Hand-over note, tea booth visit

The customer runs self-service tea booths and wants a white six-axis bench-top arm with its cup gripper, to carry drinks between stations where staff now stand. We expect to sell 400 a year. It is a premium product: buyers will compare it with good industrial arms.

**The job**
- It takes a 600 ml paper cup from the side. The cup is 140 mm high and 95 mm over the rim, and just under 90 mm below it.
- It holds the cup while it is filled from above by a stream that needs a 40 mm clear way. The booth's sealer then puts a film on, and the arm shakes the drink without losing the cup.
- Payload is 5 kg including the gripper, with its centre up to 100 mm in front of the tool face and 50 mm off its axis.
- Reach is at least 700 mm from the base axis to the wrist centre, with at least 300° of base swing.
- A quarter turn between stations takes no more than 1 s. Positions repeat within ±0.1 mm.

**The site**
- The counter has four M10 anchors on a 170 mm square. The base may cover 260 mm across by 360 mm deep, without plugs.
- Two people lift it in, so 45 kg at most.
- Supply is 230 V, 1.5 kW, and air at 6 bar. A control cabinet may stand under the counter.
- Expect steam, splashes of tea and syrup, and a daily wipe-down.

**Also required**
- Tool face to ISO 9409-1-31.5-4-M5, as other tools will follow. They need a few signals and two air lines close by.
- The arm's own wiring must be out of reach. Whatever feeds the gripper must be replaceable on site.
- If power fails, the arm stays where it is. Base, shoulder and elbow need mechanical end stops.
- The customer wants a small red horn on the arm as a mascot.

## Design

**What a full reach costs each joint**

I set the links first. J2 stands 40 mm ahead of the base axis, the upper arm is 380 mm, and the forearm is 355 mm with a 35 mm offset. That gives 40 + 380 + 357 = 777 mm to the wrist centre. A 300 mm upper arm would give 697 mm and miss the 700.

At full stretch the payload's centre is about 920 mm from J2, so it asks 5 × 9.81 × 0.92 = 45 N m. I estimate 6 kg each for upper arm and elbow, 4 kg for the forearm and 0.9 kg for the wrist. They add about 62 N m, which makes 107 N m.

A 400 W motor gives 1.27 N m. Through a 24:36 belt and an 80:1 reducer, less a quarter for losses, that is 1.27 × 1.5 × 80 × 0.75 = 114 N m, and three times that at peak. A 200 W motor would give 57 N m and fail. J1 gets the same drive.

| Axis | Needed, static | Rated |
|---|---|---|
| J2 | 107 N m | 114 N m |
| J3 | 37 N m | 57 N m |
| J4 | 9 N m | 18 N m |
| J5 | 9 N m | 13 N m |
| J6 | 2.5 N m | 7 N m |

**Joints with a hole through them**

A motor in line with its reducer saves a belt, but it blocks the joint's centre, and the wiring would have to hang outside. So J1 to J4 have hollow strain-wave units with bores of 33, 33, 26 and 21 mm, and the motors sit beside them on 5M belts. The gearing has practically no backlash, which the repeatability needs, and each unit's crossed roller bearing carries the link on one side only.

Acetal guide tubes keep the wires off the fast input shafts. The wires lie loose in a braid and are tied only at both ends of each joint, so that they twist over the whole run.

**An upper arm that hangs to one side**

With one-sided joints, about 16 kg of elbow, forearm, wrist and payload hangs 95 mm beside the upper arm's middle. Held level, the arm is twisted by 16 × 9.81 × 0.095 = 15 N m. An open tray under a screwed cover would be easy to cast, but its torsion constant is only about 10⁴ mm⁴. A second wall closes the casting into a box. At the waist 4A²t/p = 4 × 3100² × 5.5 / 272, or about 8 × 10⁵ mm⁴, before the loss from its windows.

The large housings and covers are sand-cast A356 with walls of mostly 4 to 6 mm. At 400 a year a pattern and core pay, while die-casting tools would not, and no cutter reaches inside the box. Casting asks for draft, 2.5 mm of stock on machined faces, and windows to hold the cores.

**Two motors in a narrow forearm**

The wrist motors are 40 mm square, and 95 and 82.5 mm long. End to end along the forearm they need 178 mm, where the hollow offers about 160. Side by side they need 80 mm in a 68 mm hollow. So they lie crosswise, 60 mm apart, and drive one belt along each side of the fork, under a leaf-shaped cover.

J5's belt drives a size 14 strain-wave set of 80:1 in the near cheek. J6's belt turns a cross shaft on the J5 axis, and a mitre pair leads on to a 50:1 set in the nose. The price is that J6's motor must also turn when J5 bends, which the controller cancels. These are bare component sets, Ø50 × 23.5 mm, and the wrist provides their bearings: a 6709 and a 6808 for J5, and a 40 × 51 × 5 crossed roller for J6. Shims take up the widths.

**Stopping the big swings**

Every motor has a spring-closed brake. On J1 a steel dog meets a lever between two urethane blocks; the lever swings, so the base can have ±170°. On J2 and J3 a dog on two hardened pins runs in a track and meets a urethane block one degree past each end of the range.

At 300°/s and full stretch the load passes at 0.955 × 5.24 = 5 m/s, with customers close by. The booth must get a screen whose door cuts the drives, which costs some space.

**Hanging, filling and clamping the cup**

Squeezing a full paper cup hard enough to shake it would crush it. The fingers instead go round it under the rim, and the bead hangs on them. Each jaw opens 30 mm, so the tips pass the cup with 5 mm on each side.

For shaking, a lid presses the bead down. Its 10 mm piston at 2.5 bar gives 78.5 mm² × 0.25 MPa = 19.6 N. The cup's axis is 67 mm from the rod, so the slide sees 1.3 N m, and I choose a ball-guided one that allows 1.7. Lid and pad have a Ø70 opening, so the cup is filled with the lid in place.

**Air to the tool, signals to the forearm**

Four hoses in a spiral wrap run outside, on screwed saddles and clamps, with a loop at each joint. Inside, they would crowd the 16.4 mm way through J4 and could not be changed on site. A six-pole socket and two air ports on the forearm serve other tools. The horn is printed in resin and glued to the upper arm's cover.

**Building and servicing it**

1. The J1 unit is bolted under the shoulder, which goes onto the base and is screwed from below.
2. The upper arm takes the J2 and J3 units, then goes into the shoulder; the elbow goes onto it.
3. Forearm and wrist follow. J5's gearing goes in through the near cheek.
4. Each motor comes on its bracket or plate and is slid in slots to tension its belt.
5. The harnesses are threaded and tied before the wrist motors go in. Covers, gripper and outer line come last.

The wiring parts at plugs under the upper arm's cover, so a belt can be changed without cutting a wire. But J2 and J3 lose their brake with their belt, and the arm would drop on the fitter. So two padded screw stands, 250 to 350 mm high, must come in the box; they aren't in the model yet. The one at the elbow may have to carry 107 / 0.38 = 282 N, or 29 kg, and each is to be rated for 50 kg. The service manual's page on these two belts reads: "Take the cup out. Turn J1 to where the counter is long enough and clear. Drive J2 to 90°, J3 to -90° and J4 to 0°, so that the arm lies level above it. Switch the supply off and lock it. Set one stand under the upper arm's elbow end and one under the forearm, clear of the hoses, and screw both up until they bear. Only then take a belt off."

**Check against the brief**

| Target | Verdict |
|---|---|
| Payload 5 kg | Not shown: J2 has only 6 % in hand on estimated masses. The links' masses and centres must be worked out from the model, and J2 needs a stronger drive if they ask for more than 114 N m; then to be tested at speed |
| Reach 700 mm, swing 300° | Met: 777 mm, 340° |
| Quarter turn in 1 s | About 0.5 s at 300°/s with an estimated 10 kg m²; to be tested |
| ±0.1 mm | To be tested |
| Base 260 × 360 mm | Met: 223 × 316 mm over valves and sockets; the hose loop bows out further above |
| 45 kg | 38.5 kg estimated; to be weighed |
| Anchors, tool face | Met: Ø11 holes on a 170 mm square; Ø40 pilot and four M5 on Ø31.5 |
| Cup taken from the side | Met |
| Film put on by the sealer | Not in the gripper: the lid covers the rim and lifts only 9 mm. The arm must set the cup down in the sealer and take it up again; the buyer has to say whether the sealer allows that |
| 40 mm filling way | Hoses cross the Ø70 opening and leave about 46 mm off centre; to be tested with the spout |
| Shaking | To be tested |
| 230 V, 1.5 kW; 6 bar | Motors total 1250 W; consumption to be tested. The air supply suits |
| Steam, splashes, wiping | Lip seals and gaskets at the joints and covers; to be tested |
| Wiring out of reach, gripper line replaceable | Met |
| Signals and two air lines | Air met, with two ports. The socket brings 24 V and two inputs, but no output; the buyer must name the signals that the other tools need |
| Holds on power failure | Brakes on all six axes; to be tested |
| End stops on J1 to J3 | Fitted; to be tested. A full-speed crash can crush the blocks, and the dog must hold; the force on dogs, pins and lever has to be worked out first |
| White, with horn | Met |
| Premium price | Not costed |

I accept the first two of these weak spots; the last two stay open:

- J4 to J6 have software limits only.
- With this gripper J5 is held to ±95°, because the lid's bracket would meet the fork.
- At that limit the outer line bends tighter than advised, so it is a wearing part. A split hose can drop a full cup, so J5 must stop where the bend is still allowed; that angle has to be worked out and may cost some poses.
- Counted on the straight stretch alone, the encoder cables in J1 to J4 may twist past their 770° a metre. The length that really twists has to be worked out; if it is too short, the run must grow or the axis turn less. They also need a life test.

**Not yet safe beside customers**

Safety beside customers is missed: the model that follows has neither the screen nor J5's closer limit. For the screen, the buyer has to say where it can stand in the booth; its height, the hatch for the cups and the door's switch follow from that. For J5, the outer line's tightest bend has to be found at each angle, over the whole turn of J6, and set against the least radius that the hose's maker allows. Both hold up its release.

design.py (build123d, millimetres) builds the pieces and their assembly, and ends with product, the parts list, where each made piece names the folder of its shop programs. Its other words: bodies: what moves as one, the first standing still; joins: how the copies of a body hold; joints: a tree, each at 0 in the pose drawn; couples: gears, screws, belts and cables; order: each copy with the way it comes from, and how far; show: about six seconds of the product at work; stands: false if it is held, hung or bolted down; mounted: what a wall, door or bench holds; yearly: how many are made in a year; spec: the ratings, loads, sizes and flows of such a product; drives: what moves each axis; tools: tool points with their payload; harnesses: wires and cables with their ends, holds and runs, cut to length. Part 1 of 5:

FILE: design.py
"""Six-axis tea-serving arm, 5 kg payload, with its cup gripper."""

import functools
import math
from typing import NamedTuple

from build123d import *


# ---------------------------------------------------------------- axes and pose
J2_X, J2_Z = -40, 330
UPPER, OFFSET, FORE, HAND = 380, 35, 355, 78  # J2 to J3, J3 to the J4 line, on to the wrist centre, on to the flange
SWING, LEAN, DROOP, ROLL, BEND = -90, 0.5, 20, 68, 48.5
TOOL_CLOCK = -90  # at the zero of J6 the gripper's top looks along J5, to the side that its line comes from, so that the line winds equally far both ways
J1_RANGE, J2_RANGE, J3_RANGE = (-170, 170), (-80, 135), (-218, 67)  # J3 ends before the forearm comes to the shoulder's head
J4_RANGE, J5_RANGE, J6_RANGE = (-190, 190), (-145, 145), (-360, 360)
J5_TOOL_LIMITS = (-95, 95)  # set in the controller while this gripper is on, whose bracket would meet the fork

AT1 = Location()
AT2 = Location((J2_X, 0, J2_Z), (0, LEAN, 0))
AT3 = Location((AT2 * Pos(0, 0, UPPER)).position, (0, -DROOP, 0))
AT4 = AT3 * Pos(0, 0, OFFSET) * Rot(ROLL, 0, 0)
AT5 = AT4 * Pos(-FORE, 0, 0) * Rot(0, BEND, 0)
AT6 = AT5 * Pos(-HAND, 0, 0) * Rot(TOOL_CLOCK, 0, 0)

# ---------------------------------------------------------------- shop sizes
STOCK, WALL, COVER_WALL = 2.5, 5, 4  # machining stock and cast walls
DRAFT = math.tan(math.radians(1.3))
LEAD, FIT = 0.5, 0.04  # lead-in of bores and spigots; what comes off a spigot
SEAM, GASKET, SQUEEZED = 1.5, 1, 0.85  # gap at a joint; a cover's gasket, free and fitted
PITCH = {3: 0.5, 4: 0.7, 5: 0.8, 6: 1, 8: 1.25, 10: 1.5}
CLEAR = {3: 3.4, 4: 4.5, 5: 5.5, 6: 6.6, 8: 9, 10: 11}
HEAD = {3: 5.5, 4: 7, 5: 8.5, 6: 10, 8: 13}
WASHER = {4: (9, 4.3, 0.8), 6: (12, 6.4, 1.6)}  # ISO 7089: outside, bore, thickness
COUNTERSUNK = 2.24  # ISO 10642: the head across, in diameters
PIN_DEPTH, PIN_PLAY, GUIDE_PLAY = 5, 0.05, 0.15  # a pin is pressed so deep into one part and slides in the other; in a reducer's ring it only lines up the screws
TICK_W, TICK_DEPTH = 2.5, 1.5  # zero marks: at an axis's mastering angle, one gauge blade drops into the notches on both sides of its seam
KEY = {3: 2.5, 4: 3, 5: 4, 6: 5, 8: 6}
X, Y, Z = Vector(1, 0, 0), Vector(0, 1, 0), Vector(0, 0, 1)
DOWN = (Align.CENTER, Align.CENTER, Align.MAX)
CENTRE = [(0, 0)]


class Side(NamedTuple):
    """A flat face square to an axis: the way it looks and where it lies. Spots on it are (x, y), (x, z) or (y, z)."""

    way: str
    at: float

    @property
    def normal(self):
        return {"X": X, "Y": Y, "Z": Z}[self.way[1]] * (1 if self.way[0] == "+" else -1)

    @property
    def plane(self):
        return {"X": Plane.YZ.offset(self.at), "Y": Plane.XZ.offset(-self.at), "Z": Plane.XY.offset(self.at)}[self.way[1]]

    def out(self, by):
        return Side(self.way, self.at + by * (1 if self.way[0] == "+" else -1))

    def behind(self, by):
        """The opposite face of a wall that is so thick."""
        return Side({"+": "-", "-": "+"}[self.way[0]] + self.way[1], self.out(-by).at)

    def point(self, spot):
        return self.plane.from_local_coords(spot)

    def places(self, spots):
        return [Plane(self.point(spot), self.plane.x_dir, self.normal).location for spot in spots]


def polar(r, angle, centre=(0, 0)):
    return centre[0] + r * math.cos(math.radians(angle)), centre[1] + r * math.sin(math.radians(angle))


def ring(pcd, count, centre=(0, 0), turn=0):
    """A bolt circle whose holes straddle the direction turn."""
    return [polar(pcd / 2, turn + (k + 0.5) * 360 / count, centre) for k in range(count)]


def turned(spots, angle, centre):
    """Spots, or the circles of an outline, turned about their origin and set down at centre."""
    return [(*polar(b, angle + 90, polar(a, angle, centre)), *rest) for a, b, *rest in spots]


def oblong(a0, a1, b0, b1, r):
    """An outline is a list of circles (a, b, radius), anticlockwise, that a band runs round; a negative radius is hollow."""
    return [(a1 - r, b0 + r, r), (a1 - r, b1 - r, r), (a0 + r, b1 - r, r), (a0 + r, b0 + r, r)]


def disc(d, centre=(0, 0)):
    return [(*centre, d / 2)]


def holed(spots, d):
    return [disc(d, spot) for spot in spots]


def slot(a, b, width):
    return [(*a, width / 2), (*b, width / 2)]


def bow(inner, outer, start, end, corner, centre=(0, 0)):
    """Part of a ring, between two radial ends."""
    def rounded(r, angle, way):
        return *polar(r, angle + way * math.degrees(math.asin(corner / r)), centre), corner

    return [rounded(outer - corner, start, 1), (*centre, outer), rounded(outer - corner, end, -1),
            rounded(inner + corner, end, -1), (*centre, -inner), rounded(inner + corner, start, 1)]


def arcs(circles, inset=0):
    """Start, middle and end of the outline's arc on each circle."""
    circles = [(a, b, r - inset) for a, b, r in circles]
    ways = [math.atan2(q[1] - p[1], q[0] - p[0]) - math.acos(max(-1, min(1, round((p[2] - q[2]) / math.dist(p[:2], q[:2]), 9))))
            for p, q in zip(circles, circles[1:] + circles[:1])]
    found = []
    for (a, b, r), start, end in zip(circles, ways[-1:] + ways[:-1], ways):
        sweep = (end - start) % math.tau if r > 0 else -((start - end) % math.tau)
        found.append([(a + r * math.cos(t), b + r * math.sin(t)) for t in (start, start + sweep / 2, end)])
    return found


def outline(circles, inset=0):
    if len(circles) == 1:
        a, b, r = circles[0]
        return Face(Wire.make_circle(r - inset, Plane((a, b, 0))))
    found, edges = arcs(circles, inset), []
    for arc, following in zip(found, found[1:] + found[:1]):
        edges.append(Edge.make_three_point_arc(*arc))
        if math.dist(arc[2], following[0]) > 1e-4:
            edges.append(Edge.make_line(arc[2], following[0]))
    return Face(Wire(edges))


def lofted(sections, ruled=True):
    """A solid through sections, each (side, outline, inset)."""
    return Solid.make_loft([(side.plane * outline(circles, inset)).outer_wire() for side, circles, inset in sections], ruled)


def prism(side, circles, height, inset=0):
    """An outline raised from a side, or sunk into it by a negative height."""
    return Solid.extrude(side.plane * outline(circles, inset), side.normal * height)


def drafted(side, circles, height, inset=0, slope=DRAFT):
    """The same, narrowing as it goes."""
    if len(circles) == 1:
        a, b, r = circles[0]
        return Solid.make_cone(r - inset, r - inset - abs(height) * slope, abs(height), Plane(side.point((a, b)), z_dir=side.normal * height))
    return lofted([(side, circles, inset), (side.out(height), circles, inset + abs(height) * slope)])


def both_ways(parting, circles, height, slope=DRAFT):
    """A lug that narrows both ways from the parting; with a negative slope, a gap that widens."""
    return lofted([(parting.out(by), circles, abs(by) * slope) for by in (-height, 0, height)])


def beyond_stock(side, pull, reach, span=400):
    """All that lies outside the stock on a face that stands along the pull: the stock is ridged at the parting, for draft."""
    plane = Plane(side.point((0, 0)), pull, pull.cross(side.normal))
    corners = [(-2 * reach, STOCK - reach * DRAFT), (0, STOCK + reach * DRAFT), (2 * reach, STOCK - reach * DRAFT), (2 * reach, 60), (-2 * reach, 60)]
    return Solid.extrude(plane.offset(-span) * Face(Wire.make_polygon(corners)), plane.z_dir * 2 * span)


def pillow(side, circles, height, crown, wall=0, inset=0, skirt=0):
    """A cover's outside, or with wall its hollow: a drafted skirt from the rim's stock, then a crown that rounds in to a flat top."""
    turns = [math.radians(a) for a in (0, 14, 28, 42, 56, 70, 82)]
    rise, start = height - skirt - wall, inset + wall + skirt * DRAFT
    rows = [(skirt + rise * math.sin(t) / math.sin(turns[-1]), start + (crown - wall) * (1 - math.cos(t)) + 2 * DRAFT * rise * math.sin(t)) for t in turns]
    foot = -STOCK - bool(wall)
    top = lofted([(side.out(by), circles, within) for by, within in rows], ruled=False)
    return top + lofted([(side.out(foot), circles, inset + wall + foot * DRAFT), (side.out(skirt), circles, start)])


def eased(rows, count):
    """Rows at even steps of their first size, on curves that pass through the given ones and never overshoot them."""
    steps = [b[0] - a[0] for a, b in zip(rows, rows[1:])]
    rates = [[(v - u) / h for u, v in zip(a, b)] for a, b, h in zip(rows, rows[1:], steps)]
    slopes = [rates[0], *([2 * p * q / (p + q) if p * q > 0 else 0 for p, q in zip(a, b)] for a, b in zip(rates, rates[1:])), rates[-1]]
    found = []
    for i in range(count):
        s, k = i * sum(steps) / (count - 1), 0
        while k < len(steps) - 1 and s / steps[k] > 1:
            s, k = s - steps[k], k + 1
        t, h = s / steps[k], steps[k]
        found.append([(1 + 2 * t) * (1 - t) ** 2 * a + t * (1 - t) ** 2 * h * p + t * t * (3 - 2 * t) * b + t * t * (t - 1) * h * q
                      for a, b, p, q in zip(rows[k], rows[k + 1], slopes[k], slopes[k + 1])])
    return found


def spun(profile):
    """A solid of revolution about Z, from its corners (radius, z)."""
    return Solid.revolve(Face(Wire.make_polygon([(r, 0, z) for r, z in profile])), 360, Axis.Z)


def sleeve(outer, inner, z0, z1):
    return spun([(inner / 2, z0), (outer / 2, z0), (outer / 2, z1), (inner / 2, z1)])


# ---------------------------------------------------------------- machined features, cut from the piece being built
def cut(*solids):
    add(list(solids), mode=Mode.SUBTRACT)


def faced(side, circles, height=8, inset=0):
    cut(prism(side, circles, height, inset))


def pocket(side, circles, depth, above=0, inset=0):
    cut(prism(side.out(above), circles, -depth - above, inset))


def bored(side, spots, d, depth, lead=0, above=0):
    mouth = [(d / 2 + lead, above), *([(d / 2 + lead, 0)] if lead and above else []), *([(d / 2, -lead)] if lead else [])]
    tool = spun([(0, above), *mouth, (d / 2, -depth), (0, -depth)])
    cut(*[place * tool for place in side.places(spots)])


def tap_drill(m):
    return round(m - PITCH[m], 1)


def drill_depth(m, depth):
    return depth + 3 * PITCH[m]


def tap_shape(m, depth, drilled=0):
    core, floor = tap_drill(m) / 2, drilled or drill_depth(m, depth)
    return spun([(0, 0), (m / 2, 0), (m / 2, -depth), (core, -depth), (core, -floor), (0, -floor - core / math.tan(math.radians(70)))])


def tapped(side, spots, m, depth, drilled=0):
    cut(*[place * tap_shape(m, depth, drilled) for place in side.places(spots)])


def threads(side, spots, m, depth, male=False):
    return [{"male": male, "d": m, "pitch": PITCH[m], "from": side.point(spot), "to": side.out(-depth).point(spot)} for spot in spots]


# ---------------------------------------------------------------- drive sizes
class Servo(NamedTuple):
    """AC servo motor with brake and absolute encoder, at the catalogue's braked length; the face is the usual 60 or 40 mm square frame. The shaft is ordered short."""

    frame: float
    length: float
    flange: float
    pilot: float
    pcd: float
    screw: int
    shaft: float
    stub: float
    sockets: tuple

    @property
    def holes(self):
        return ring(self.pcd, 4)[::1 if self.frame > 40 else 2]


class Reducer(NamedTuple):
    """Hollow strain-wave unit. Z runs from the output flange's face through the fixed ring and the housing's wall."""

    size: int
    ratio: int
    flange_d: float
    flange_t: float
    flange_pcd: float
    ring_d: float
    ring_l: float
    ring_pcd: float
    screw: int
    count: int
    pilot: float
    shaft: float
    bore: float
    wall: float
    o_ring: tuple
    sink: float
    bolt: int
    pin: int
    pin_spread: float

    @property
    def length(self):
        return self.flange_t + self.ring_l

    @property
    def thread(self):
        """Of the link's tapped holes: the flange's screws bear over 2.7 diameters or more of cast aluminium."""
        return self.bolt - self.flange_t + self.sink + 1

    @property
    def guide_bore(self):
        return min(self.bore - 2 * (GUIDE_GAP + GUIDE_WALL), GUIDE_BORE)

    @property
    def way(self):
        """The link's bore for the mouth of the guide tube."""
        return math.ceil(self.guide_bore) + 2 * (GUIDE_MOUTH + 1)

    def pins(self, angle, centre=(0, 0)):
        """The flange's two pin holes, on both sides of the screw hole at that angle."""
        return [polar(self.flange_pcd / 2, angle + way * self.pin_spread, centre) for way in (1, -1)]

    def ring_pin(self, motor_way=0, centre=(0, 0)):
        """The ring's pin hole, opposite the motor."""
        return [polar(self.ring_pcd / 2, motor_way + 180, centre)]

    @property
    def hub_holes(self):
        return ring((self.shaft + self.bore) / 2, 4)


class Stage(NamedTuple):
    """A toothed belt stage: teeth of both pulleys, the belt's length and width, and the pulleys' distance from the wall, or for J5 and J6 from the forearm's middle."""

    small: int
    large: int
    length: int
    width: int
    lift: float

    @property
    def span(self):
        free = self.length - BELT_PITCH * (self.small + self.large) / 2
        step = BELT_PITCH * (self.large - self.small) / math.pi
        return round((free + math.sqrt(free**2 - 2 * step**2)) / 4, 1)

    @property
    def face(self):
        return self.width + 2

    @property
    def ratio(self):
        return self.large / self.small


class Bracket(NamedTuple):
    """A motor's bridge over its belt. X runs away from the joint, Z away from the wall."""

    motor: Servo
    length: float
    height: float
    plate: float
    inside: float
    leg: float
    half: float
    foot: float
    run: tuple
    slots: tuple
    screw: int
    bolt: int

    @property
    def holes(self):
        return [(x, way * (self.leg + self.half) / 2) for x in self.slots for way in (1, -1)]


BELT_PITCH, BELT_BACK, PITCH_LINE, BELT_TOOTH, BELT_TOOTH_HIGH, TENSION = 5, 1.6, 0.57, 3.05, 2.06, 1.5  # HTD 5M
GROOVE, GROOVE_R, GROOVE_FLANK, GROOVE_TIP = 2.2, 1.6, 8, 0.48  # ISO 13050 H5M: depth, root radius, flank angle, tip radius
MOTOR_400 = Servo(60, 120, 8, 50, 70, 5, 14, 24, (36, 56))
MOTOR_200 = MOTOR_400._replace(length=102)
MOTOR_100 = Servo(40, 95, 5, 30, 46, 4, 8, 15, (38, 54))
MOTOR_50 = MOTOR_100._replace(length=82.5)
SOCKET_BACK, SOCKET_MOUTH, SOCKET_HIGH = -8, 6, 10
UNIT_32 = Reducer(32, 80, 138, 18, 127, 113, 26, 98, 5, 12, 62, 45, 33, 10, (80, 2), 1.5, 30, 6, 14)
UNIT_25 = Reducer(25, 80, 110, 15, 100, 85, 20, 74, 4, 12, 50, 38, 26, 8, (58, 1.5), 1.5, 25, 5, 9)
UNIT_20 = Reducer(20, 50, 90, 14, 82, 70, 19, 62, 3, 8, 40, 32, 21, 8, (48, 1.5), 2.5, 20, 3, 14)
SPIGOT, COLLAR, HUB_SEAT, SEAL_DEPTH = 4, 3, 4, 3
GUIDE_BORE, GUIDE_WALL, GUIDE_GAP, GUIDE_MOUTH, GUIDE_LIP = 25, 1.5, 0.8, 4, 1  # the last two: radii at the ends of the bore
MAIN_STAGE, J3_STAGE, J4_STAGE = Stage(24, 36, 300, 12, 6.5), Stage(24, 36, 275, 12, 6.5), Stage(16, 28, 190, 6, 4.5)
J5_STAGE, J6_STAGE = Stage(18, 21, 450, 6, 47.5), Stage(18, 21, 330, 6, 46.5)
FLANGE_T, FLANGE_OVER = 1, 2.6  # only a motor's pulley has flanges, so that its belt slips onto the driven wheel
LARGE_BRACKET = Bracket(MOTOR_400, 62, 29, 6, 27.5, 31.5, 45, 8, (-31, -9), (-22.5,), 6, 20)
SMALL_BRACKET = Bracket(MOTOR_100, 40, 19.5, 5, 21.5, 25, 35, 5, (-19, -4), (-11.5,), 4, 14)
BRACKET_THREAD = {6: 12, 4: 9.5}
KEY_W, KEY_TOP, SHAFT_FLAT = 5, 9, 3.5
TIE_T, TIE_W, TIE_FOOT, TIE_FINGER, TIE_HOLES = 2.5, 12, 25, 32, [(11, 0), (20, 0)]
TIE_BRIDGE, TIE_SLOTS, TIE_SLOT = 23, (-4.5, 4.5), (6, 3)


def tip_d(teeth):
    return round(teeth * BELT_PITCH / math.pi - 2 * PITCH_LINE, 2)


def toothed(teeth):
    """A pulley's outline: each groove has a round root, flared flanks and rounded tips."""
    tip, flank = tip_d(teeth) / 2, math.radians(GROOVE_FLANK)
    root = tip - GROOVE + GROOVE_R
    half = math.degrees(math.asin((GROOVE_R + GROOVE_TIP - root * math.sin(flank)) / (tip - GROOVE_TIP)) + flank)
    groove = [(*polar(tip - GROOVE_TIP, -half), GROOVE_TIP), (root, 0, -GROOVE_R), (*polar(tip - GROOVE_TIP, half), GROOVE_TIP), (0, 0, tip)]
    return [circle for k in range(teeth) for circle in turned(groove, 360 * k / teeth, (0, 0))]


def bracket_pad(bracket, stage, angle, centre):
    """The machined seat of a bracket's two feet, and their tapped holes."""
    at = polar(stage.span, angle, centre)
    seat = oblong(bracket.run[0] - 6, bracket.run[1] + 6, -bracket.half - 1.5, bracket.half + 1.5, 8.5)
    return turned(seat, angle, at), turned(bracket.holes, angle, at)


# ---------------------------------------------------------------- base
BASE_TOP, BASE_FOOT, BASE_D = Side("+Z", 188), Side("-Z", 0), 177
FOOT_HALF, FOOT_T, FOOT_R, FLARE_R, SCOOP_D = 107, 14, 20, 62, 36
ANCHORS, ANCHOR_SEAT, ANCHOR_ROOM = [(x, y) for x in (-85, 85) for y in (-85, 85)], 22, 90  # M10 on a square of 170
BASE_DOWELS, DOWEL_D = [(-97, 0), (97, 0)], 6
BOX_HALF, BOX_ROOF, BOX_REAR = 76, Side("+Z", 164), Side("+Y", 175)  # the box for the J1 motor and the sockets
HATCH, HATCH_LAP, HATCH_SEAT, HATCH_T = [(30, -30, 48), (40, 144, 14), (-40, 144, 14), (-30, -30, 48)], 13, Side("-Z", 6), 2
HATCH_HOLES = [(way * x, y) for x, y in ((30, -84.5), (83.5, -20), (61.5, 135)) for way in (1, -1)]
PANEL, PANEL_WINDOW, PANEL_T = oblong(-65, 65, 10, 154, 6), oblong(-51, 51, 22, 141, 8), 3
PANEL_HOLES = [(x, z) for x in (-58, 58) for z in (17, 82, 147)]
POWER_SOCKET, POWER_EARTH, SIGNAL_SOCKET, EARTH, AIR_INLETS = (0, 42), (20, 54), (26, 86), (-42, 68), [(-37, 86), (-14, 86)]
# Heavy-duty bulkhead housing, size 10B: flange 93 x 43, body 73 x 43, four M4 on 83 x 32, cut-out 65 x 35
POWER_PLATE, POWER_BODY, POWER_CUTOUT = (turned(oblong(-a / 2, a / 2, -b / 2, b / 2, 3), 0, POWER_SOCKET) for a, b in ((93, 43), (73, 43), (65, 35)))
POWER_HOLES, SIGNAL_D, INLET_D = turned([(x, z) for x in (-41.5, 41.5) for z in (-16, 16)], 0, POWER_SOCKET), 32, 12
EARTH_RING, EARTH_WASHER = 0.8, 0.5
BOARD_AT, BOARD_SIZE, BOARD_T, BOARD_POSTS, POST_L = (0, 122), (92, 34), 1.6, [(x, y) for x in (-41, 41) for y in (-12, 12)], 8
CELL_AT, CELL_PEGS = (-26, 7), [(2.75, 6), (49.23, -6)]  # AA holder, Keystone 2460
J1_FACE, J1_MOTOR_WAY = Side("-Z", 211), 90
J1_WALL = J1_FACE.out(UNIT_32.length + UNIT_32.wall)
J1_SEAL, J1_RECESS = 172, 4.5
J1_PAD, J1_PAD_HOLES = bracket_pad(LARGE_BRACKET, MAIN_STAGE, J1_MOTOR_WAY, (0, 0))
# The stop of J1: the shoulder's dog meets a steel lever on the box's roof, which swings against a urethane block on either side
STOP_SEAT, STOP_PIVOT, PIVOT_D, PIVOT_L, PIVOT_THREAD = Side("+Z", 170), (0, 163), 12, 30, 16  # ISO 7379 shoulder screw, M10
LEVER_HALF, LEVER_HIGH, LEVER_PLAY, LEVER_TIP, LEVER_TIP_HALF = 10, 18, 0.2, 93.5, 7
BLOCK_T, BLOCK_Y, BLOCK_L, STOP_HALF = 20, 108, 30, 56
STOP_ROOM = oblong(-LEVER_HALF - BLOCK_T, LEVER_HALF + BLOCK_T, 93, 188, 8.5)
PIVOT_SINK = PIVOT_L - LEVER_HIGH - LEVER_PLAY
ZERO_R, ZERO_PIN, ZERO_ANGLE, ZERO_SEAT = 100, 5, 50, Side("+Z", 173)  # J1 is mastered by a pin through the shoulder's lug into this boss
ZERO_HOLE = polar(ZERO_R, ZERO_ANGLE)
# The reducers of J1 to J4 are greased for life, so the two ports of J1 end blind in the wall and that of J4 only reaches its seat
GREASE_ANGLE, GREASE_HEIGHTS, GREASE_R, GREASE_THREAD = -60, (174, 153), (89.5, 92.5), 10
VALVE_SIDE, VALVE_HOLES = Side("-X", -77), [(139, 73), (139, 123)]
CLIP_SEAT, CLIP_AT, CLIP_REACH, CLIP_W, CLIP_T, CLIP_THREAD = Side("-X", -97.5), (45, 98), 13, 12, 2, 9.5  # a clip holds the outer line on the fixed side of J1
CLIP_HOLE, CLIP_PAD = (CLIP_AT[0], CLIP_AT[1] - CLIP_REACH), turned(oblong(-13, 13, -22, 22, 5.5), 0, CLIP_AT)
BASE_TIE, BASE_TIE_AT, BASE_TIE_WAY = Side("-Z", 12.5), (-51, 30), 205  # the harness leaves this tie toward the axis

# ---------------------------------------------------------------- shoulder
SKIRT_D, SKIRT_BORE, SKIRT_EDGE = 180, 164, Side("-Z", BASE_TOP.at + SEAM)
DOME = [(90, 262), (81, 308), (64, 339), (40, 361), (0, 376)]  # radius, height
CHEEK, LEDGE, FLOOR_TOP = 60, 252, J1_FACE.at + 15
J2 = (J2_X, J2_Z)
ARM_FACE = Side("+Y", -76)
HEAD_D, J2_MOUTH = 152, ARM_FACE.out(SEAM).behind(0)
J2_WALL = ARM_FACE.out(UNIT_32.length + UNIT_32.wall)
J2_SEAL, J2_MOTOR_WAY = 144, -28
J2_PAD, J2_PAD_HOLES = bracket_pad(LARGE_BRACKET, MAIN_STAGE, J2_MOTOR_WAY, J2)
BAY, BAY_FACE, BAY_INSET = [(*J2, HEAD_D / 2), (-64, 262, 25), (40, 259, 22), (46, 297, 31)], Side("+Y", 62), 1.5  # the motor bay
BAY_HOLES = [(-40, 397), (-106, 322), (-69, 248), (52, 253), (16, 368)]
BAY_COVER_HIGH, BAY_COVER_SKIRT, BAY_COVER_CROWN, BAY_COVER_GRIP = 77, 58, 14, 52
LUG_FACE, LUG, LUG_HOLES = Side("-Y", -94), slot((-13, 226), (13, 226), 23), [(-14, 226), (14, 226)]
DOG_SEAT, DOG_T, DOG_HALF, DOG_LOW, DOG_TOP, TOOTH_HALF, TOOTH_END = Side("-X", -94), 8, 25, 191, 219, 8, 179
DOG_SCREW, DOG_PINS, DOG_PIN, DOG_PIN_L, DOG_PIN_DEPTH, DOG_THREAD = [(0, 205)], [(y, 205) for y in (-17, 17)], 8, 20, 14, 14
PIN_END_PLAY = 0.3  # the pins of all three dogs are shut in between two blind holes
MARK, MARK_HALF = oblong(84, 106, 191, 204, 2), 8
RIB_HALF, RIB_PROUD, RIB_TICK = 4.5, 5, 5  # a rib on the collars of J2 and J3 carries their zero marks
SHOULDER_TIE, SHOULDER_TIE_AT, SHOULDER_TIE_WAY = Side("+Y", 56), (-52, 268), 180

# ---------------------------------------------------------------- stops of J2 and J3
# A steel dog, screwed to the upper arm and set on two hardened pins that pass through the reducer's flange, runs in a track in the collar.
# A degree past each end of the range it meets a urethane block, which a cast boss backs and the track's walls confine.
DOG_ANGLE, DOG_GAP, DOG_PLAY, BOSS_CLEAR, OVERRUN = 15, 1.5, 1, 4.5, 1
J1_PIN_WAY, J4_PIN_WAY = 90 + 180 / UNIT_32.count + UNIT_32.pin_spread, 90 - 180 / UNIT_20.count - UNIT_20.pin_spread


class Collar(NamedTuple):
    """The round mouth that takes the reducer of J2 or J3. face: of the output flange; travel: of the dog, as the collar sees it;
    sweep: half the dog's angle; buffer: a block's length; mark: the way to the zero mark, which lies on a body of that radius."""

    unit: Reducer
    face: Side
    centre: tuple
    seal: float
    turn: float
    travel: tuple
    sweep: float
    dog_t: float
    dog_pin: float
    dog_screw: int
    buffer: float
    corner: float
    mark: float
    radius: float

    @property
    def wall(self):
        return self.face.out(self.unit.length + self.unit.wall)

    @property
    def boss(self):
        return self.face.out(self.unit.flange_t + BOSS_CLEAR).behind(0)

    @property
    def floor(self):
        return self.face.out(self.unit.flange_t + self.dog_t + DOG_PLAY).behind(0)

    @property
    def pin_hole(self):
        return self.dog_pin - PIN_DEPTH - self.unit.flange_t + PIN_END_PLAY

    @property
    def buffer_angle(self):
        return math.degrees(2 * self.buffer / self.unit.flange_pcd)

    @property
    def buffer_high(self):
        return self.dog_t + DOG_PLAY - BOSS_CLEAR - 0.5

    @property
    def track(self):
        """Its inner and outer radius, and the angles of its ends."""
        lead = self.sweep + OVERRUN + self.buffer_angle
        return self.unit.ring_d / 2 - self.corner, (self.unit.flange_d + DOG_PLAY) / 2, DOG_ANGLE + self.travel[0] - lead, DOG_ANGLE + self.travel[1] + lead

    def tick(self, centre, start, end):
        return slot(polar(self.radius + start, self.mark, centre), polar(self.radius + end, self.mark, centre), TICK_W)

    @property
    def notch(self):
        return self.tick(self.centre, 1.5, RIB_PROUD + 2)


J2_COLLAR = Collar(UNIT_32, ARM_FACE, J2, J2_SEAL, J2_MOTOR_WAY, J2_RANGE, 20, 21, 35, 60, 30, 4.5, 90, HEAD_D / 2)

# ---------------------------------------------------------------- upper arm
LOWER_R, TOP_R, BACK_R, WAIST_X, LOWER_SWEEP, TOP_SWEEP = 73, 61, 600, -12, 150, 180
BACK_Z = ((BACK_R - LOWER_R) ** 2 - (BACK_R - TOP_R) ** 2 + UPPER**2) / (2 * UPPER)
ARM = [(0, 0, LOWER_R), (-math.sqrt((BACK_R - LOWER_R) ** 2 - BACK_Z**2), BACK_Z, BACK_R), (0, UPPER, TOP_R),
       (WAIST_X - TOP_SWEEP, UPPER - math.sqrt((TOP_SWEEP + TOP_R) ** 2 - (TOP_SWEEP - WAIST_X) ** 2), -TOP_SWEEP),
       (WAIST_X - LOWER_SWEEP, math.sqrt((LOWER_SWEEP + LOWER_R) ** 2 - (LOWER_SWEEP - WAIST_X) ** 2), -LOWER_SWEEP)]
J3 = (0, UPPER)
ARM_RIM, ARM_WALL, LOWER_HUB, TOP_HUB = Side("-Y", -114), 6, 16, 28
J3_FACE = ARM_FACE.out(-UNIT_25.flange_t)
ARM_HOLES, ARM_BOSS = [(-37, 52), (63, -1), (-3, 177), (92, 176), (-27, 331), (54, 367)], 17
DECK, DECK_WINDOWS = Side("-Y", -110), [slot((0, 0), (10, 22), 60), *holed([(44, 172), (46, 228)], 34)]  # a second wall closes the section against twist
DECK_MOUTH, DECK_BOSS = slot(J3, (4, UPPER - 14), 46), 14
ARM_EARTH_AT = (62, 78)
ARM_COVER_HIGH, ARM_COVER_CROWN, ARM_COVER_GRIP = 27, 46, 9
ARM_TIE_AT, ARM_LINE_AT = [(42, 122), (42, 278)], [(24, 156), (70, 195)]
HORN = [(376, 40, -138, 4, 4), (383, 40, -139, 13, 11), (396, 40, -140, 20, 16), (410, 41, -143, 21, 16), (422, 48, -147, 15, 13),
        (436, 48, -150, 12, 11), (451, 45, -151, 9, 8), (465, 40, -150, 5, 5), (477, 33, -148, 1.5, 1.5)]  # z, x, y and the two half axes

# ---------------------------------------------------------------- elbow
ELBOW_FRONT, ELBOW_REAR = Side("-X", -70.5), Side("+X", 72)
FAR = 24  # the far side swells by this much round the J3 motor's brake and encoder
ELBOW = [(-78, -19, 89, 54, 52, 0), (-66, -19.5, 89.5, 54.3, 52, 0), (-58, -25, 95, 57, 52, 0), (-48, -36, 102, 61, 51, 3), (-30, -53, 106, 66, 45, 11),
         (0, -63, 107, 69, 39, 21), (36, -65, 107, 70, 36, FAR), (78, -65, 103, 70, 36, FAR)]  # x, bottom, top, half width, corner, swell
ELBOW_ROOM = [(-47.5, -29, 96.5, 55, 45, 2), (-30, -47, 101, 60.5, 40, 10), (0, -58, 102, 64, 34, 20.5), (36, -60, 102, 65, 31, FAR), (84, -60, 97, 65, 31, FAR)]
CAP = [(*row, FAR) for row in ((70, -65, 104, 70, 36), (85, -64, 93, 69.5, 34), (97, -61, 78, 68, 30), (108, -55, 62, 65, 26), (115, -47, 50, 60, 23), (119, -38, 39, 52, 19))]
CAP_ROOM = [(*row, FAR) for row in ((69, -60.5, 99, 65.5, 31), (85, -59.5, 87, 65, 30), (97, -56.5, 71.5, 63.5, 26), (107, -50, 56, 60, 22), (112, -43, 46, 55, 19), (114.5, -36, 38, 49, 16))]
CAP_HOLES, CAP_GRIP = [(side, z) for y, z in ((47, -55), (50, 87)) for side in (y + FAR, -y)], 9
CAP_WEB = slot(CAP_HOLES[0], (68 + FAR, -49), 12)  # feeds the lower far boss from the side plate's rim
BARREL_D, J3_MOUTH = 125, J2_MOUTH
J3_WALL = J3_FACE.out(UNIT_25.length + UNIT_25.wall)
J3_SEAL = 116
J3_COLLAR = Collar(UNIT_25, J3_FACE, (0, 0), J3_SEAL, 0, (-J3_RANGE[1], -J3_RANGE[0]), 14, 15, 30, 40, 12, 3.5, -90, BARREL_D / 2)
J3_PAD, J3_PAD_HOLES = bracket_pad(LARGE_BRACKET, J3_STAGE, 0, (0, 0))
J3_STEP_R = 5.5
J3_STEP_HALF = LARGE_BRACKET.half + J3_STEP_R + 0.5  # the seat is flat under both feet of the bracket
J3_STEP, J3_STEP_END = oblong(J3_WALL.at, J3_WALL.at + 12, -J3_STEP_HALF, J3_STEP_HALF, J3_STEP_R), Side("+X", 29)
SIDE_FACE, SIDE_T, SIDE_LINE_AT, CLINCH_HOLE = Side("+Y", 72 + FAR), 3, (22, -10), 5.4  # the plate on the elbow's far side
SIDE = [(0, 0, BARREL_D / 2), (44, -37, 25), (44, 37, 25)]
SIDE_WINDOW = [(0, 0, 47), (41, -37, 15.5), (41, 37, 15.5)]
SIDE_HOLES = [*(polar(54, a) for a in (90, 180, 270)), (63, -30), (63, 30)]
J4 = (0, OFFSET)
J4_FACE = Side("+X", -91)
J4_WALL = J4_FACE.out(UNIT_20.length + UNIT_20.wall)
J4_SEAL, J4_MOTOR_WAY, J4_MARK = 102, 90, 70
J4_PAD_HOLES = bracket_pad(SMALL_BRACKET, J4_STAGE, J4_MOTOR_WAY, J4)[1]
J4_TICK_R, J4_TICK_L = ELBOW[0][3] + TICK_W / 2 - TICK_DEPTH, 6
ELBOW_TICK, ROOT_TICK = (slot(polar(J4_TICK_R, 90 + angle, centre), polar(J4_TICK_R + 3, 90 + angle, centre), TICK_W) for angle, centre in ((J4_MARK, J4), (0, (0, 0))))
J4_SPOTS = {10: ring(UNIT_20.ring_pcd, UNIT_20.count, J4), 25: [(y * 0.94, z) for y, z in J4_PAD_HOLES], 38: [(0, OFFSET + J4_STAGE.span)]}  # spot-faces, by diameter
CLAMP_SEAT, CLAMP_X, CLAMP_HALF, CLAMP_W, CLAMP_HIGH, LINE_D = Side("+Z", 108), -28, 48, 22, 28, 10
CLAMP_CORNER, CLAMP_EDGE, CLAMP_FOOT, CLAMP_FOOT_HALF = 9, 3, Side("+Z", 72), 64  # the clamp's boss runs down both flanks to this foot
CLAMP_HOLES, CLAMP_SINK, CLAMP_THREAD = [(CLAMP_X, y) for y in (-36, 36)], 4, 7.2
MOUNT_HIGH, MOUNT_GRIP, MOUNT_SEAT, MOUNT_PAD, MOUNT_THREAD = 7, 1.8, 22, 3, 7.5  # a screw-on saddle for a cable tie, and its machined seat
ELBOW_TIE, ELBOW_TIE_AT, ELBOW_TIE_WAY = Side("+X", 66), (53 + FAR, 48), 90

# ---------------------------------------------------------------- forearm
ROOT = Side("+X", ELBOW_FRONT.at - SEAM)
FOREARM = [(-66, 54, 54, 53), (-90, 54, 53.5, 52), (-115, 54, 49, 42), (-145, 53, 43, 25), (-180, 52, 40.5, 13), (-220, 52, 39.7, 9),
           (-265, 52, 37.4, 8), (-FORE, 52, 32, 6)]  # x, half width, half height, corner
ROOT_WALL = 13.5
FOREARM_ROOM = [(J4_FACE.at - ROOT_WALL, 34, 44, 30), (-145, 34, 37.5, 12), (-180, 34, 35.3, 5), (-220, 34, 34.6, 5), (-300, 34, 30, 5)]
CHEEK_R, FORK_HALF, CROTCH_X, CHEEK_TIP = 32, 34.5, -291, (-371, 0, 22)
SCOOP_START, FORK_SCOOP = -345, [(0, -293, 32, 10), (45, -247, 40, 22)]  # it opens the crotch above and below: height, x, half width, corner
SEAT_HALF, SEAT_START = 43, -94
NEAR_SEAT, FAR_SEAT = Side("-Y", -SEAT_HALF), Side("+Y", SEAT_HALF)
FORE_COVER_HALF = [(-108, 11, 14), (-190, -211.5, 250), (-FORE, 0, CHEEK_R)]  # a leaf's edge, from its stalk to the wrist
FORE_FLAT_HALF, FORE_FLAT_TIP = [(-124, 3, 9), (-190, -133, 150), (-FORE + 4, 0, 13)], (-FORE - 2, 0, 10)  # the same of the flat in its crown
FORE_COVER_HIGH, FORE_COVER_WALL, FORE_COVER_GRIP = 17.5, 3.5, 5  # high enough for the pulleys under it
FORE_SKIRT, FORE_SKIRT_FALL = 5, 0.8  # the upright edge at the wrist, and the degrees at which it thins toward the tip
FORE_COVER_TAPS, FORE_COVER_BOSS = [(-313, 0), (-295, 0)], 5.5  # for the line's stay; plugged where there is none
# A stay turns the line up along the J5 axis, and an arm holds its other end near the J6 axis, where it stays outside the forearm at any bend
STAY_T, STAY_HALF, STAY_WEB, STAY_SPACER = 2, 6, (-36, -14), 4
STAY_CENTRE, STAY_R, STAY_W, STAY_TIE, STAY_END, STAY_HEAD = (-48, 35), 25, 9, 157, 132, 12  # its bow, the angles of the tie and of the end, and the knob that keeps the tie on
LINE_ARM_HOLES, LINE_ARM_TIE, LINE_ARM_WAY, LINE_ARM_TONGUE = [(-64, 30), (-48, 30)], (-113, 31), 46, 11
FORE_LINE_SEAT, FORE_LINE_AT = Side("-Z", -40), (-226, 20)
FORE_HOLES = [(-108, 0), *((x, way * z) for x, z in ((-254, 30), (-333, 27.5)) for way in (1, -1))]
WRIST = (-FORE, 0)
J5_MOTOR_X, J6_MOTOR_X = J5_STAGE.span - FORE, J6_STAGE.span - FORE  # the motors lie crosswise
MOTOR_PLATE, MOTOR_PLATE_T, MOTOR_PLATE_SLOTS = oblong(-33, 33, -20, 20, 6), 4, [(-26.5, 0), (26.5, 0)]
MOTOR_PLATE_SINK = 2.5
MOTOR_WINDOW, MOTOR_NOTCH = oblong(-22, 22, -22, 22, 4), oblong(-10, 26, 10, 31.5, 4)  # a motor passes with its plugs on
SERVICE_WINDOW = oblong(-143, -116, -19, 6, 6)
FORE_TIE_AT, FORE_TIE_WAY = (-135, 0), 90
SOCKET_FACE, SOCKET_X, SOCKET_D = Side("+Z", 41), -201, 18
SOCKET_PAD, SOCKET_PLATE, SOCKET_PLATE_T = oblong(-23.5, 23.5, -23.5, 23.5, 4), oblong(-20.5, 20.5, -20.5, 20.5, 3), 1.5
SOCKET_HOLES, SOCKET_WINDOW = [(x, y) for x in (-16, 16) for y in (-16, 16)], 28
AIR_SEAT, AIR_PORTS, AIR_BOSS, AIR_TURN = Side("+Z", 40), [(-167, 28), (-155, 28)], 9, 50
AIR_STEM, AIR_NUT, AIR_NUT_T = 8, 10.5, 2.5  # bulkhead elbows, M8x0.75, each with an M5 port
ROOT_PLUG_X, ROOT_PLUG_ANGLE = -85, -10

# ---------------------------------------------------------------- wrist
WRIST_R, WRIST_HALF, NOSE_D, NOSE_FACE = 31, 32.5, 64, Side("-X", -38)
WRIST_NEAR, WRIST_FAR = Side("-Y", -WRIST_HALF), Side("+Y", WRIST_HALF)
# J5 and J6 have size 14 strain-wave component sets, to which the wrist gives housings and bearings. A set's Z runs from the boss of its cup to the open end
WAVE_CUP, WAVE_CUP_L, WAVE_BOSS, WAVE_BOSS_T, WAVE_BORE, WAVE_PILOT, WAVE_HOLES = 36, 23.5, 23, 2.4, 11, 2, ring(17, 6)
SPLINE_D, SPLINE_T, SPLINE_PILOT, SPLINE_PILOT_L, SPLINE_HOLES = 50, 6, 38, 2, ring(44, 8)
CAM_W, CAM_HUB, CAM_HUB_L, CAM_RECESS, CAM_SINK = 6.3, 14, 6, 22, 2
SPLINE_FACE, CAM_SEAT, CAM_END = WAVE_CUP_L - SPLINE_T, WAVE_CUP_L - CAM_SINK, WAVE_CUP_L - CAM_W - CAM_HUB_L
CAM_SCREW, J5_RATIO, J6_RATIO = CAM_END + CAM_HUB_L / 2, 80, 50
# Bearings: bore, outside, width. One ring of each is pressed, and the other slides
SUPPORT, MAIN_BEARING, CROSSED, SMALL_BEARING, TIP_BEARING = (40, 52, 7), (45, 55, 6), (40, 51, 5), (8, 16, 5), (4, 9, 4)  # 6808, 6709, crossed rollers, 688, 684
PRESS, SLIDE = 0.01, 0.01  # M6 seats and g5 journals of the 6808 and the 6709
TIGHT, EASY = 0.003, 0.006  # k5 journals and H6 seats of the others
SMALL_SEAT, SMALL_JOURNAL, SMALL_SHAFT = SMALL_BEARING[1] + EASY, SMALL_BEARING[0] + TIGHT, SMALL_BEARING[0] - FIT / 2
# J5 turns between the 6709, on a journal that the near cheek carries, and the 6808 behind a lip of the far cheek; a shim takes up the end play
J5_OUTPUT, J5_WEB, J5_SEAL, SHAFT_SEAL_W, J5_SHIM, J5_RELIEF, J5_ROOM = Side("-Y", -18.5), 3, 56, 4, 1, 51, 40
J5_SHOULDER, JOURNAL_THREAD, JOURNAL_DRILLED = J5_OUTPUT.out(2.5), 4.6, 6
J5_CLAMP_D, J5_CLAMP_T = 24, 6
J5_INPUT_SHIM, J5_INPUT_PLAY = 0.3, 0.1  # a shim in the end cap is picked to leave the input shaft 0.05 to 0.1 of end play, so that its bearings never carry the wrist
J5_CAP_D, J5_CAP_T, J5_CAP_SINK, J5_CAP_LIP, J5_CAP_HOLES = 55, 4, 3, 1, [(x, z) for x in (34, 50) for z in (-7, 7)]
J5_CAP, J5_CAP_RELIEF, J5_CAP_BOSS = [(0, 0, J5_CAP_D / 2), *((*spot, 5.5) for spot in J5_CAP_HOLES[2:])], 1, 20
FAR_CHEEK, WRIST_BOSS, SUPPORT_LIP = Side("-Y", FORK_HALF), WRIST_FAR.out(1.5), 48
SUPPORT_START, SUPPORT_START_L, SUPPORT_END = SUPPORT[1] + 0.2, 1.2, WRIST_BOSS.at + SUPPORT[2]
GEAR_BORE, TRUNNION_PCD, TRUNNION_FLANGE, TRUNNION_END = 27, 33, 43, 43.5
# J6 turns in the crossed rollers, whose rings are clamped between nose cap and nose ring, and between tool flange and clamp ring
J6_OUTPUT, J6_CLAMP_T, J6_COLLAR, J6_COLLAR_T, J6_RELIEF, J6_SEAL = Side("-X", -58), 2, 43.5, 1.3, 46, 47
J6_SHIM = 0.2  # a shim in front of each ring is picked to the ring's width, so that its clamp nips it by 0.02 to 0.04 and still seats
NOSE_CAP_L, NOSE_L, NOSE_HOLES, NOSE_THREAD, NOSE_RECESS = 26, 33, ring(57, 6), 8, 7.5
NOSE_STEPS = [(72, 6), (66, 12), (63, 29), (51, NOSE_L)]  # diameter, and where each step ends
NOSE_FLATS = 67  # across two flats of its collar, which passes between the cheeks
SLEEVE_PILOT, SLEEVE_FLANGE, SLEEVE_T, SLEEVE_HOLES, SLEEVE_SEAT = 23, 37, 3, ring(29, 4), NOSE_FACE.out(-NOSE_RECESS)
FORK_TICK, WRIST_TICK = slot((-FORE, FORK_HALF - 2), (-FORE, FORK_HALF + 3), TICK_W), slot((0, WRIST_HALF - 4), (0, WRIST_HALF + 2), TICK_W)
J5_TICK_FLOOR = Side("+Z", WRIST_R - TICK_DEPTH)
MITRE_TEETH, MITRE_BACK, MITRE_HUB, MITRE_SCREW, SHAFT_END = 20, 20, 16, 16, 9  # module 1
GEAR_SHIM = 0.5  # each gear's back bears on its bearing through a shim, which is picked in steps of 0.05 to set the mesh
GEAR_BEARING = MITRE_BACK + GEAR_SHIM
SHAFT_TOP, SHAFT_COLLAR, BEARING_SHOULDER, CROSS_SEAL_W, FLAT_LONG = J6_STAGE.lift + J6_STAGE.face, 10, 14, 3, 8
PAD_TOP, PAD, PAD_BLEND, PAD_HOLES = Side("+Z", 34), oblong(-31, 30, -22, 22, 3), 20, [(-25, y) for y in (-14, 14)]  # a flat on the wrist, which runs out into the barrel
PAD_PLUGS = {6: (Side("+Z", 31), (-8, 9), 9.5), 8: (Side("+Z", 28), (6, -2), 12.5)}  # vent and filler of the gears' grease, by thread: seat, spot and spot-face
PLUG_RUN_OUT = 2.5  # thread beyond a plug's end, for the tap's lead
NECK_SIDE, NECK_SPOT, NECK_ANGLES, NECK_THREAD = Side("+Z", NOSE_D / 2), [(-33.5, 0)], (-48, 48), 8  # filler and vent for the grease of J6, shut by screws
TOOL_D, TOOL_RECESS, TOOL_RECESS_DEPTH, TOOL_PCD, TOOL_PIN, TOOL_T = 40, 20, 7, 31.5, 5, 6  # ISO 9409-1-31.5-4-M5
TOOL_HOLES, TOOL_PIN_AT, TOOL_THREAD, TOOL_DRILLED = ring(TOOL_PCD, 4), [polar(TOOL_PCD / 2, 90)], 6.8, 8.1

# ---------------------------------------------------------------- gripper
PLATE_BACK, PLATE_T, PLATE_PILOT, PLATE_SINK = Side("+X", 2), 12, 2, 5.5
PLATE_FRONT = PLATE_BACK.behind(PLATE_T)
PLATE_SLOT = slot(*turned([(0, -0.5), (0, 0.5)], 0, TOOL_PIN_AT[0]), TOOL_PIN + PIN_PLAY)  # the register centres the plate, so the dowel only clocks it, in a radial slot
PLATE, TONGUE_HALF, TONGUE_TOP = oblong(-49, 49, -48, 17, 4), 12, 64
GRIP_Z, CHUCK_HALF, CHUCK_HIGH, CHUCK_FRONT = -32, 33, 30, -66
CHUCK_HOLES, CHUCK_END_HOLE = [(y, GRIP_Z + z) for y in (-23, 23) for z in (-9, 5)], (CHUCK_FRONT + 8, GRIP_Z - 11)
JAW_IN, JAW_OUT, JAW_FRONT, JAW_STROKE = 12, 28, -82, 30  # open, the finger tips pass the cup with 5 mm to spare on each side
CUP_X, CUP_RIM, CUP_TOP_D, CUP_FOOT_D, CUP_HIGH = -127, 95, 89.6, 64, 140
FINGER_HIGH, FINGER_T, FINGER_TIP, FINGER_ROOT, FINGER_OUT = 34, 7, 153, -68, 42
FINGER_HOLES = [(-75, z) for z in (-7, 7)]
CUP_SEAT = GRIP_Z + FINGER_HIGH / 2
# The lid holds the cup down while it is shaken, after the booth's sealer has shut it with a film: its pad presses the bead onto the fingers
CUP_LID_FRONT, CUP_LID_HALF, CUP_LID_D, CUP_LID_T, LID_PAD_D, LID_PAD_T = -195, 34, 97, 3, 96, 1
FILL_D = 70  # the cup is filled through this opening in lid and pad
CUP_LID_LIFT, CUP_LID_SPARE = 9, 1  # of the cylinder's 10 mm, one is left when the lid bears on the cup
CUP_TOP = Side("-Z", CUP_SEAT + 3)
CUP_LID_FACE = CUP_TOP.out(-LID_PAD_T)
RAM_FRONT, RAM_REAR, RAM_BACK, RAM_BOTTOM, RAM_PLATE_T = -73, -46, -36, 16, 7
RAM_HOLES, RAM_PORTS = [(x, 0) for x in (-65, -43)], (54, 33)
CHANNEL, CHANNEL_HALF, CHANNEL_LOW, CHANNEL_TOP = (-73, 30), 25, 21, 68

CHANNEL_SLOTS, CHANNEL_HOLES, CHANNEL_TOP_HOLES = [(-59, 46), (-6, 46)], [(4, 49), (23, 49)], [(-52, 5), (-4, 5)]
CHANNEL_PLAY, CHANNEL_SINK, CHANNEL_SLIDE, CHANNEL_RELIEF, CHANNEL_BEVEL, CHANNEL_EDGE = 0.05, 4.5, (-1, 8), 27, 6, 4
CHANNEL_CREASE, CHANNEL_SLOPE, CHANNEL_SLOPE_L = 34, 38, 17.5  # the long bevel of the near wall: where it starts, its angle and its width
CHANNEL_FLANGE, CHANNEL_FLANGE_END = 10, -17  # under it a flange shields the lid's table
CHANNEL_FAR = Side("+Y", CHANNEL_HALF)


def tie_holes(at, way):
    return turned(TIE_HOLES, way, at)


def tie_seat(at, way):
    return turned(oblong(-4, TIE_FOOT + 3, -8, 8, 4), way, at)


def tie_lug(at, way, reach):
    return turned(oblong(5, reach, -8, 8, 4), way, at)


def radial(origin, outward):
    return Plane(origin, z_dir=outward).location


GREASE_PLACES = [radial((*polar(r, GREASE_ANGLE), z), (*polar(1, GREASE_ANGLE), 0)) for r, z in zip(GREASE_R, GREASE_HEIGHTS)]
ROOT_PLUG_PLACE = Pos(ROOT_PLUG_X, 0, 0) * Rot(ROOT_PLUG_ANGLE, 0, 0) * Pos(0, 0, FOREARM[0][1] - 1)


# ================================================================ castings
# Each has a form (its outside, with stock) and a room (what the sand or core leaves hollow); the rest is machined.
def flare(inset=0, top=BASE_TOP.out(STOCK)):
    """The base's body: a rounded square at the foot that runs into the round of the J1 seam."""
    low, share = Side("+Z", FOOT_T - 2), (top.at - FOOT_T) / (BASE_TOP.at - FOOT_T)
    half = FOOT_HALF - 2 + (BASE_D / 2 - FOOT_HALF + 2) * share
    corner = min(FLARE_R + (BASE_D / 2 - 1 - FLARE_R) * share, half - 0.5)
    return lofted([(low, oblong(2 - FOOT_HALF, FOOT_HALF - 2, 2 - FOOT_HALF, FOOT_HALF - 2, FLARE_R), inset), (top, oblong(-half, half, -half, half, corner), inset)])


def scoops(grow=0):
    return [drafted(Side("+Z", FOOT_T + 1 - 2 * grow), slot((x, y), (1.3 * x, 1.3 * y), SCOOP_D + 2 * grow), 170, slope=-DRAFT) for x, y in ANCHORS]


@functools.cache
def base_form():
    sole = Side("+Z", -STOCK)
    box = oblong(-BOX_HALF, BOX_HALF, 0, BOX_REAR.at + 5.6, 12)
    with BuildPart() as part:
        add(flare())
        cut(*scoops())
        add(drafted(sole, oblong(-FOOT_HALF, FOOT_HALF, -FOOT_HALF, FOOT_HALF, FOOT_R), FOOT_T + 2 + STOCK, -1))
        add(lofted([(sole, box, 0), (BOX_ROOF.out(-5), box, 3.7), (BOX_ROOF.out(-2.5), box, 4.6), (BOX_ROOF.out(-1), box, 7.5)]))
        roof = BOX_ROOF.out(-4)
        add(drafted(roof, oblong(-STOP_HALF - 1, STOP_HALF + 1, 102, BOX_REAR.at - 1, 6), STOP_SEAT.at + STOCK - roof.at))
        add([drafted(roof, oblong(*sorted((way * (LEVER_HALF + BLOCK_T - 3), way * STOP_HALF)), BLOCK_Y - 4, BLOCK_Y + BLOCK_L + 4, 4), STOP_SEAT.at + LEVER_HIGH - roof.at) for way in (1, -1)])
        add(drafted(roof, disc(14, ZERO_HOLE), ZERO_SEAT.at + STOCK - roof.at))
        add(drafted(sole, oblong(VALVE_SIDE.at - 5, -60, 114, 164, 6), 130))  # pad for the valves
        add(drafted(sole, oblong(CLIP_SEAT.at - 5, -85, CLIP_AT[0] - 10, CLIP_AT[0] + 10, 4), CLIP_AT[1] + 10))  # pad for the clip
    return part.part


@functools.cache
def base_room():
    with BuildPart() as part:
        add(flare(WALL + 1, BASE_TOP.out(-12)))
        add(drafted(Side("+Z", FOOT_T - 2), oblong(-BOX_HALF, BOX_HALF, 40, BOX_REAR.at - 5, 14), BOX_ROOF.at - FOOT_T - 5, WALL + 1))
        cut(*scoops(WALL))
        cut(prism(Side("-Z", FOOT_T + 3), oblong(-120, 120, -120, 190, 5), 10))
        add(prism(BASE_FOOT.out(STOCK), HATCH, -FOOT_T - 10))
        add(prism(BOX_REAR.out(8), PANEL_WINDOW, -30, STOCK))
        add(prism(VALVE_SIDE.out(-7), oblong(117, 161, 20, 124, 8), -10))  # the valves' pad is cored from behind
        cut(*[prism(VALVE_SIDE, disc(12, spot), -12) for spot in VALVE_HOLES], prism(CLIP_SEAT, disc(12, CLIP_HOLE), -14))
        hub = J1_WALL.out(STOCK)
        cut(prism(hub, disc(UNIT_32.ring_d + 16), -40), prism(hub, oblong(-50, 50, 30, 80, 8), -40))
        cut(prism(STOP_SEAT.behind(PIVOT_SINK + PIVOT_THREAD), slot(STOP_PIVOT, (0, BOX_REAR.at), 26), -40))
        cut(prism(Side("-Z", GREASE_HEIGHTS[1] - 8), slot(polar(76, GREASE_ANGLE), polar(100, GREASE_ANGLE), 16), -40))
        cut(prism(BASE_TIE.out(STOCK), tie_lug(BASE_TIE_AT, BASE_TIE_WAY, 60), -15))
    return part.part


def wall_bore(unit):
    return unit.shaft + 6


def ring_seat(unit, wall, centre, turn, above):
    """The seat of a reducer's fixed ring behind a housing's wall, with the holes for its screws and input shaft."""
    floor = wall.behind(unit.wall)
    bored(floor.out(above), [centre], unit.ring_d, above, LEAD)
    bored(floor, [centre], wall_bore(unit), unit.wall + STOCK + 1)
    bored(floor, ring(unit.ring_pcd, unit.count, centre, turn), CLEAR[unit.screw], unit.wall + 1)
    bored(floor, unit.ring_pin(turn, centre), unit.screw, PIN_DEPTH)


def wall_face(unit, centre):
    return disc(unit.ring_pcd + 2 * unit.screw + 4, centre)


def flange_screws(unit, centre, stop):
    """A stop's dog takes the place of one of them."""
    return [spot for spot in ring(unit.flange_pcd, unit.count, centre) if not stop or math.dist(spot, polar(unit.flange_pcd / 2, stop, centre)) > 1]


def flange_pins(unit, centre, way, stop):
    """One pin clocks a flange; a dog takes two."""
    return unit.pins(way, centre) if stop else [polar(unit.flange_pcd / 2, way, centre)]


def flange_seat(unit, face, centre, through, way, stop=False):
    """The seat of a reducer's output flange: pilot bore, way for the harness, tapped holes and pin holes."""
    bored(face, [centre], unit.pilot, SPIGOT + COLLAR, LEAD)
    bored(face, [centre], unit.way, through)
    tapped(face, flange_screws(unit, centre, stop and way), unit.screw, unit.thread)
    bored(face, flange_pins(unit, centre, way, stop), unit.pin, PIN_DEPTH)


def make_base():
    with BuildPart() as part:
        add(base_form())
        cut(base_room())
        faced(BASE_FOOT, oblong(-120, 120, -120, 195, 5))
        pocket(BASE_FOOT, HATCH, HATCH_SEAT.at, inset=-HATCH_LAP)
        tapped(HATCH_SEAT, HATCH_HOLES, 4, 7.5)
        bored(BASE_FOOT, ANCHORS, CLEAR[10], FOOT_T + 3)
        bored(BASE_FOOT, BASE_DOWELS, DOWEL_D, 9)
        faced(BASE_TIE, tie_seat(BASE_TIE_AT, BASE_TIE_WAY), BASE_TIE.at)
        tapped(BASE_TIE, tie_holes(BASE_TIE_AT, BASE_TIE_WAY), 3, 7)
        bored(J1_WALL, ring(UNIT_32.ring_pcd, UNIT_32.count), 12, 0, above=6)
        faced(J1_WALL, J1_PAD, 4)
        tapped(J1_WALL, J1_PAD_HOLES, 6, BRACKET_THREAD[6])
        faced(BASE_TOP, disc(BASE_D + 10))
        bored(BASE_TOP, CENTRE, J1_SEAL, J1_RECESS, LEAD)
        ring_seat(UNIT_32, J1_WALL, (0, 0), J1_MOTOR_WAY, BASE_TOP.at - J1_RECESS - J1_WALL.at - UNIT_32.wall)
        bored(Side("+Z", FOOT_T), ANCHORS, ANCHOR_SEAT, 0, above=ANCHOR_ROOM)
        faced(STOP_SEAT, STOP_ROOM, LEVER_HIGH + 1)
        bored(STOP_SEAT, [STOP_PIVOT], PIVOT_D, PIVOT_SINK, LEAD)
        bored(STOP_SEAT.out(-PIVOT_SINK), [STOP_PIVOT], 10, PIVOT_THREAD + 2)
        bored(ZERO_SEAT, [ZERO_HOLE], 15, 0, above=4)
        bored(ZERO_SEAT, [ZERO_HOLE], ZERO_PIN, 8)
        faced(BOX_REAR, oblong(-90, 90, -10, 175, 5))
        pocket(BOX_REAR, PANEL_WINDOW, 16)
        tapped(BOX_REAR, PANEL_HOLES, 4, 7.5)
        faced(VALVE_SIDE, oblong(111, 170, -10, 135, 5))
        tapped(VALVE_SIDE, VALVE_HOLES, 4, 6)
        faced(CLIP_SEAT, CLIP_PAD, 6)
        tapped(CLIP_SEAT, [CLIP_HOLE], 4, CLIP_THREAD)
        cut(*[place * (tap_shape(8, GREASE_THREAD) + spun([(0, 4), (7, 4), (7, 0), (0, 0)])) for place in GREASE_PLACES])
    return part.part


def dome(wall=0, bottom=SKIRT_EDGE.at - 8):
    points = [(max(r - wall * math.cos(t), 0), z - wall * math.sin(t)) for (r, z), t in zip(DOME, (0, 0.35, 0.65, 0.95, 1.5))]
    with BuildPart() as part:
        with BuildSketch(Plane.XZ):
            with BuildLine():
                Polyline(points[-1], (0, bottom), (points[0][0], bottom), points[0])
                Spline(*points, tangents=[(0, 1), (-1, 0.25)])
            make_face()
        revolve(axis=Axis.Z)
    return part.part


def cheeks(wall=0):
    """What the two flat cheeks take off the dome, down to their sloping ledges."""
    found = []
    for way, ledge in ((-1, LEDGE), (1, LEDGE - 19)):
        with BuildSketch(Plane.YZ.offset(-110)) as sketch:
            corners = [(way * (CHEEK - wall), 420), (way * 110, 420), (way * 110, ledge - 18 - wall), (way * (CHEEK - wall), ledge - wall)]
            Polygon(*corners[::-way], align=None)
            fillet(sketch.vertices().sort_by_distance((way * CHEEK, ledge, 0))[0], 3 + wall)
        found.append(Solid.extrude(sketch.sketch.face(), X * 220))
    return found


def mark_rib(c):
    """It runs from the parting to the collar's mouth."""
    way = slot(polar(c.radius - 4, c.mark, c.centre), polar(c.radius + RIB_PROUD - RIB_HALF, c.mark, c.centre), 2 * RIB_HALF + 3)
    return drafted(Side("+Y", 0), way, J2_MOUTH.out(STOCK - 0.5).at)


@functools.cache
def shoulder_form():
    middle = Side("+Y", 0)
    with BuildPart() as part:
        add(dome())
        cut(*cheeks(), beyond_stock(SKIRT_EDGE, Y, SKIRT_D / 2))
        add(drafted(middle, disc(HEAD_D, J2), J2_MOUTH.out(STOCK).at))
        add(lofted([(Side("+Y", -CHEEK), [(*J2, 60), *((a - (a - J2_X) * 0.35, b + 8, r - 12) for a, b, r in BAY[1:])], 0), (middle, BAY, 0.2), (BAY_FACE.out(STOCK), BAY, BAY_INSET + 0.2)]))
        add(drafted(LUG_FACE.out(-14), LUG, 14 + STOCK, slope=0.06))
        add([both_ways(middle, oblong(DOG_SEAT.out(STOCK + 0.5).at, -80, DOG_LOW, DOG_TOP, 2), DOG_HALF), both_ways(middle, MARK, MARK_HALF), mark_rib(J2_COLLAR)])
    return part.part
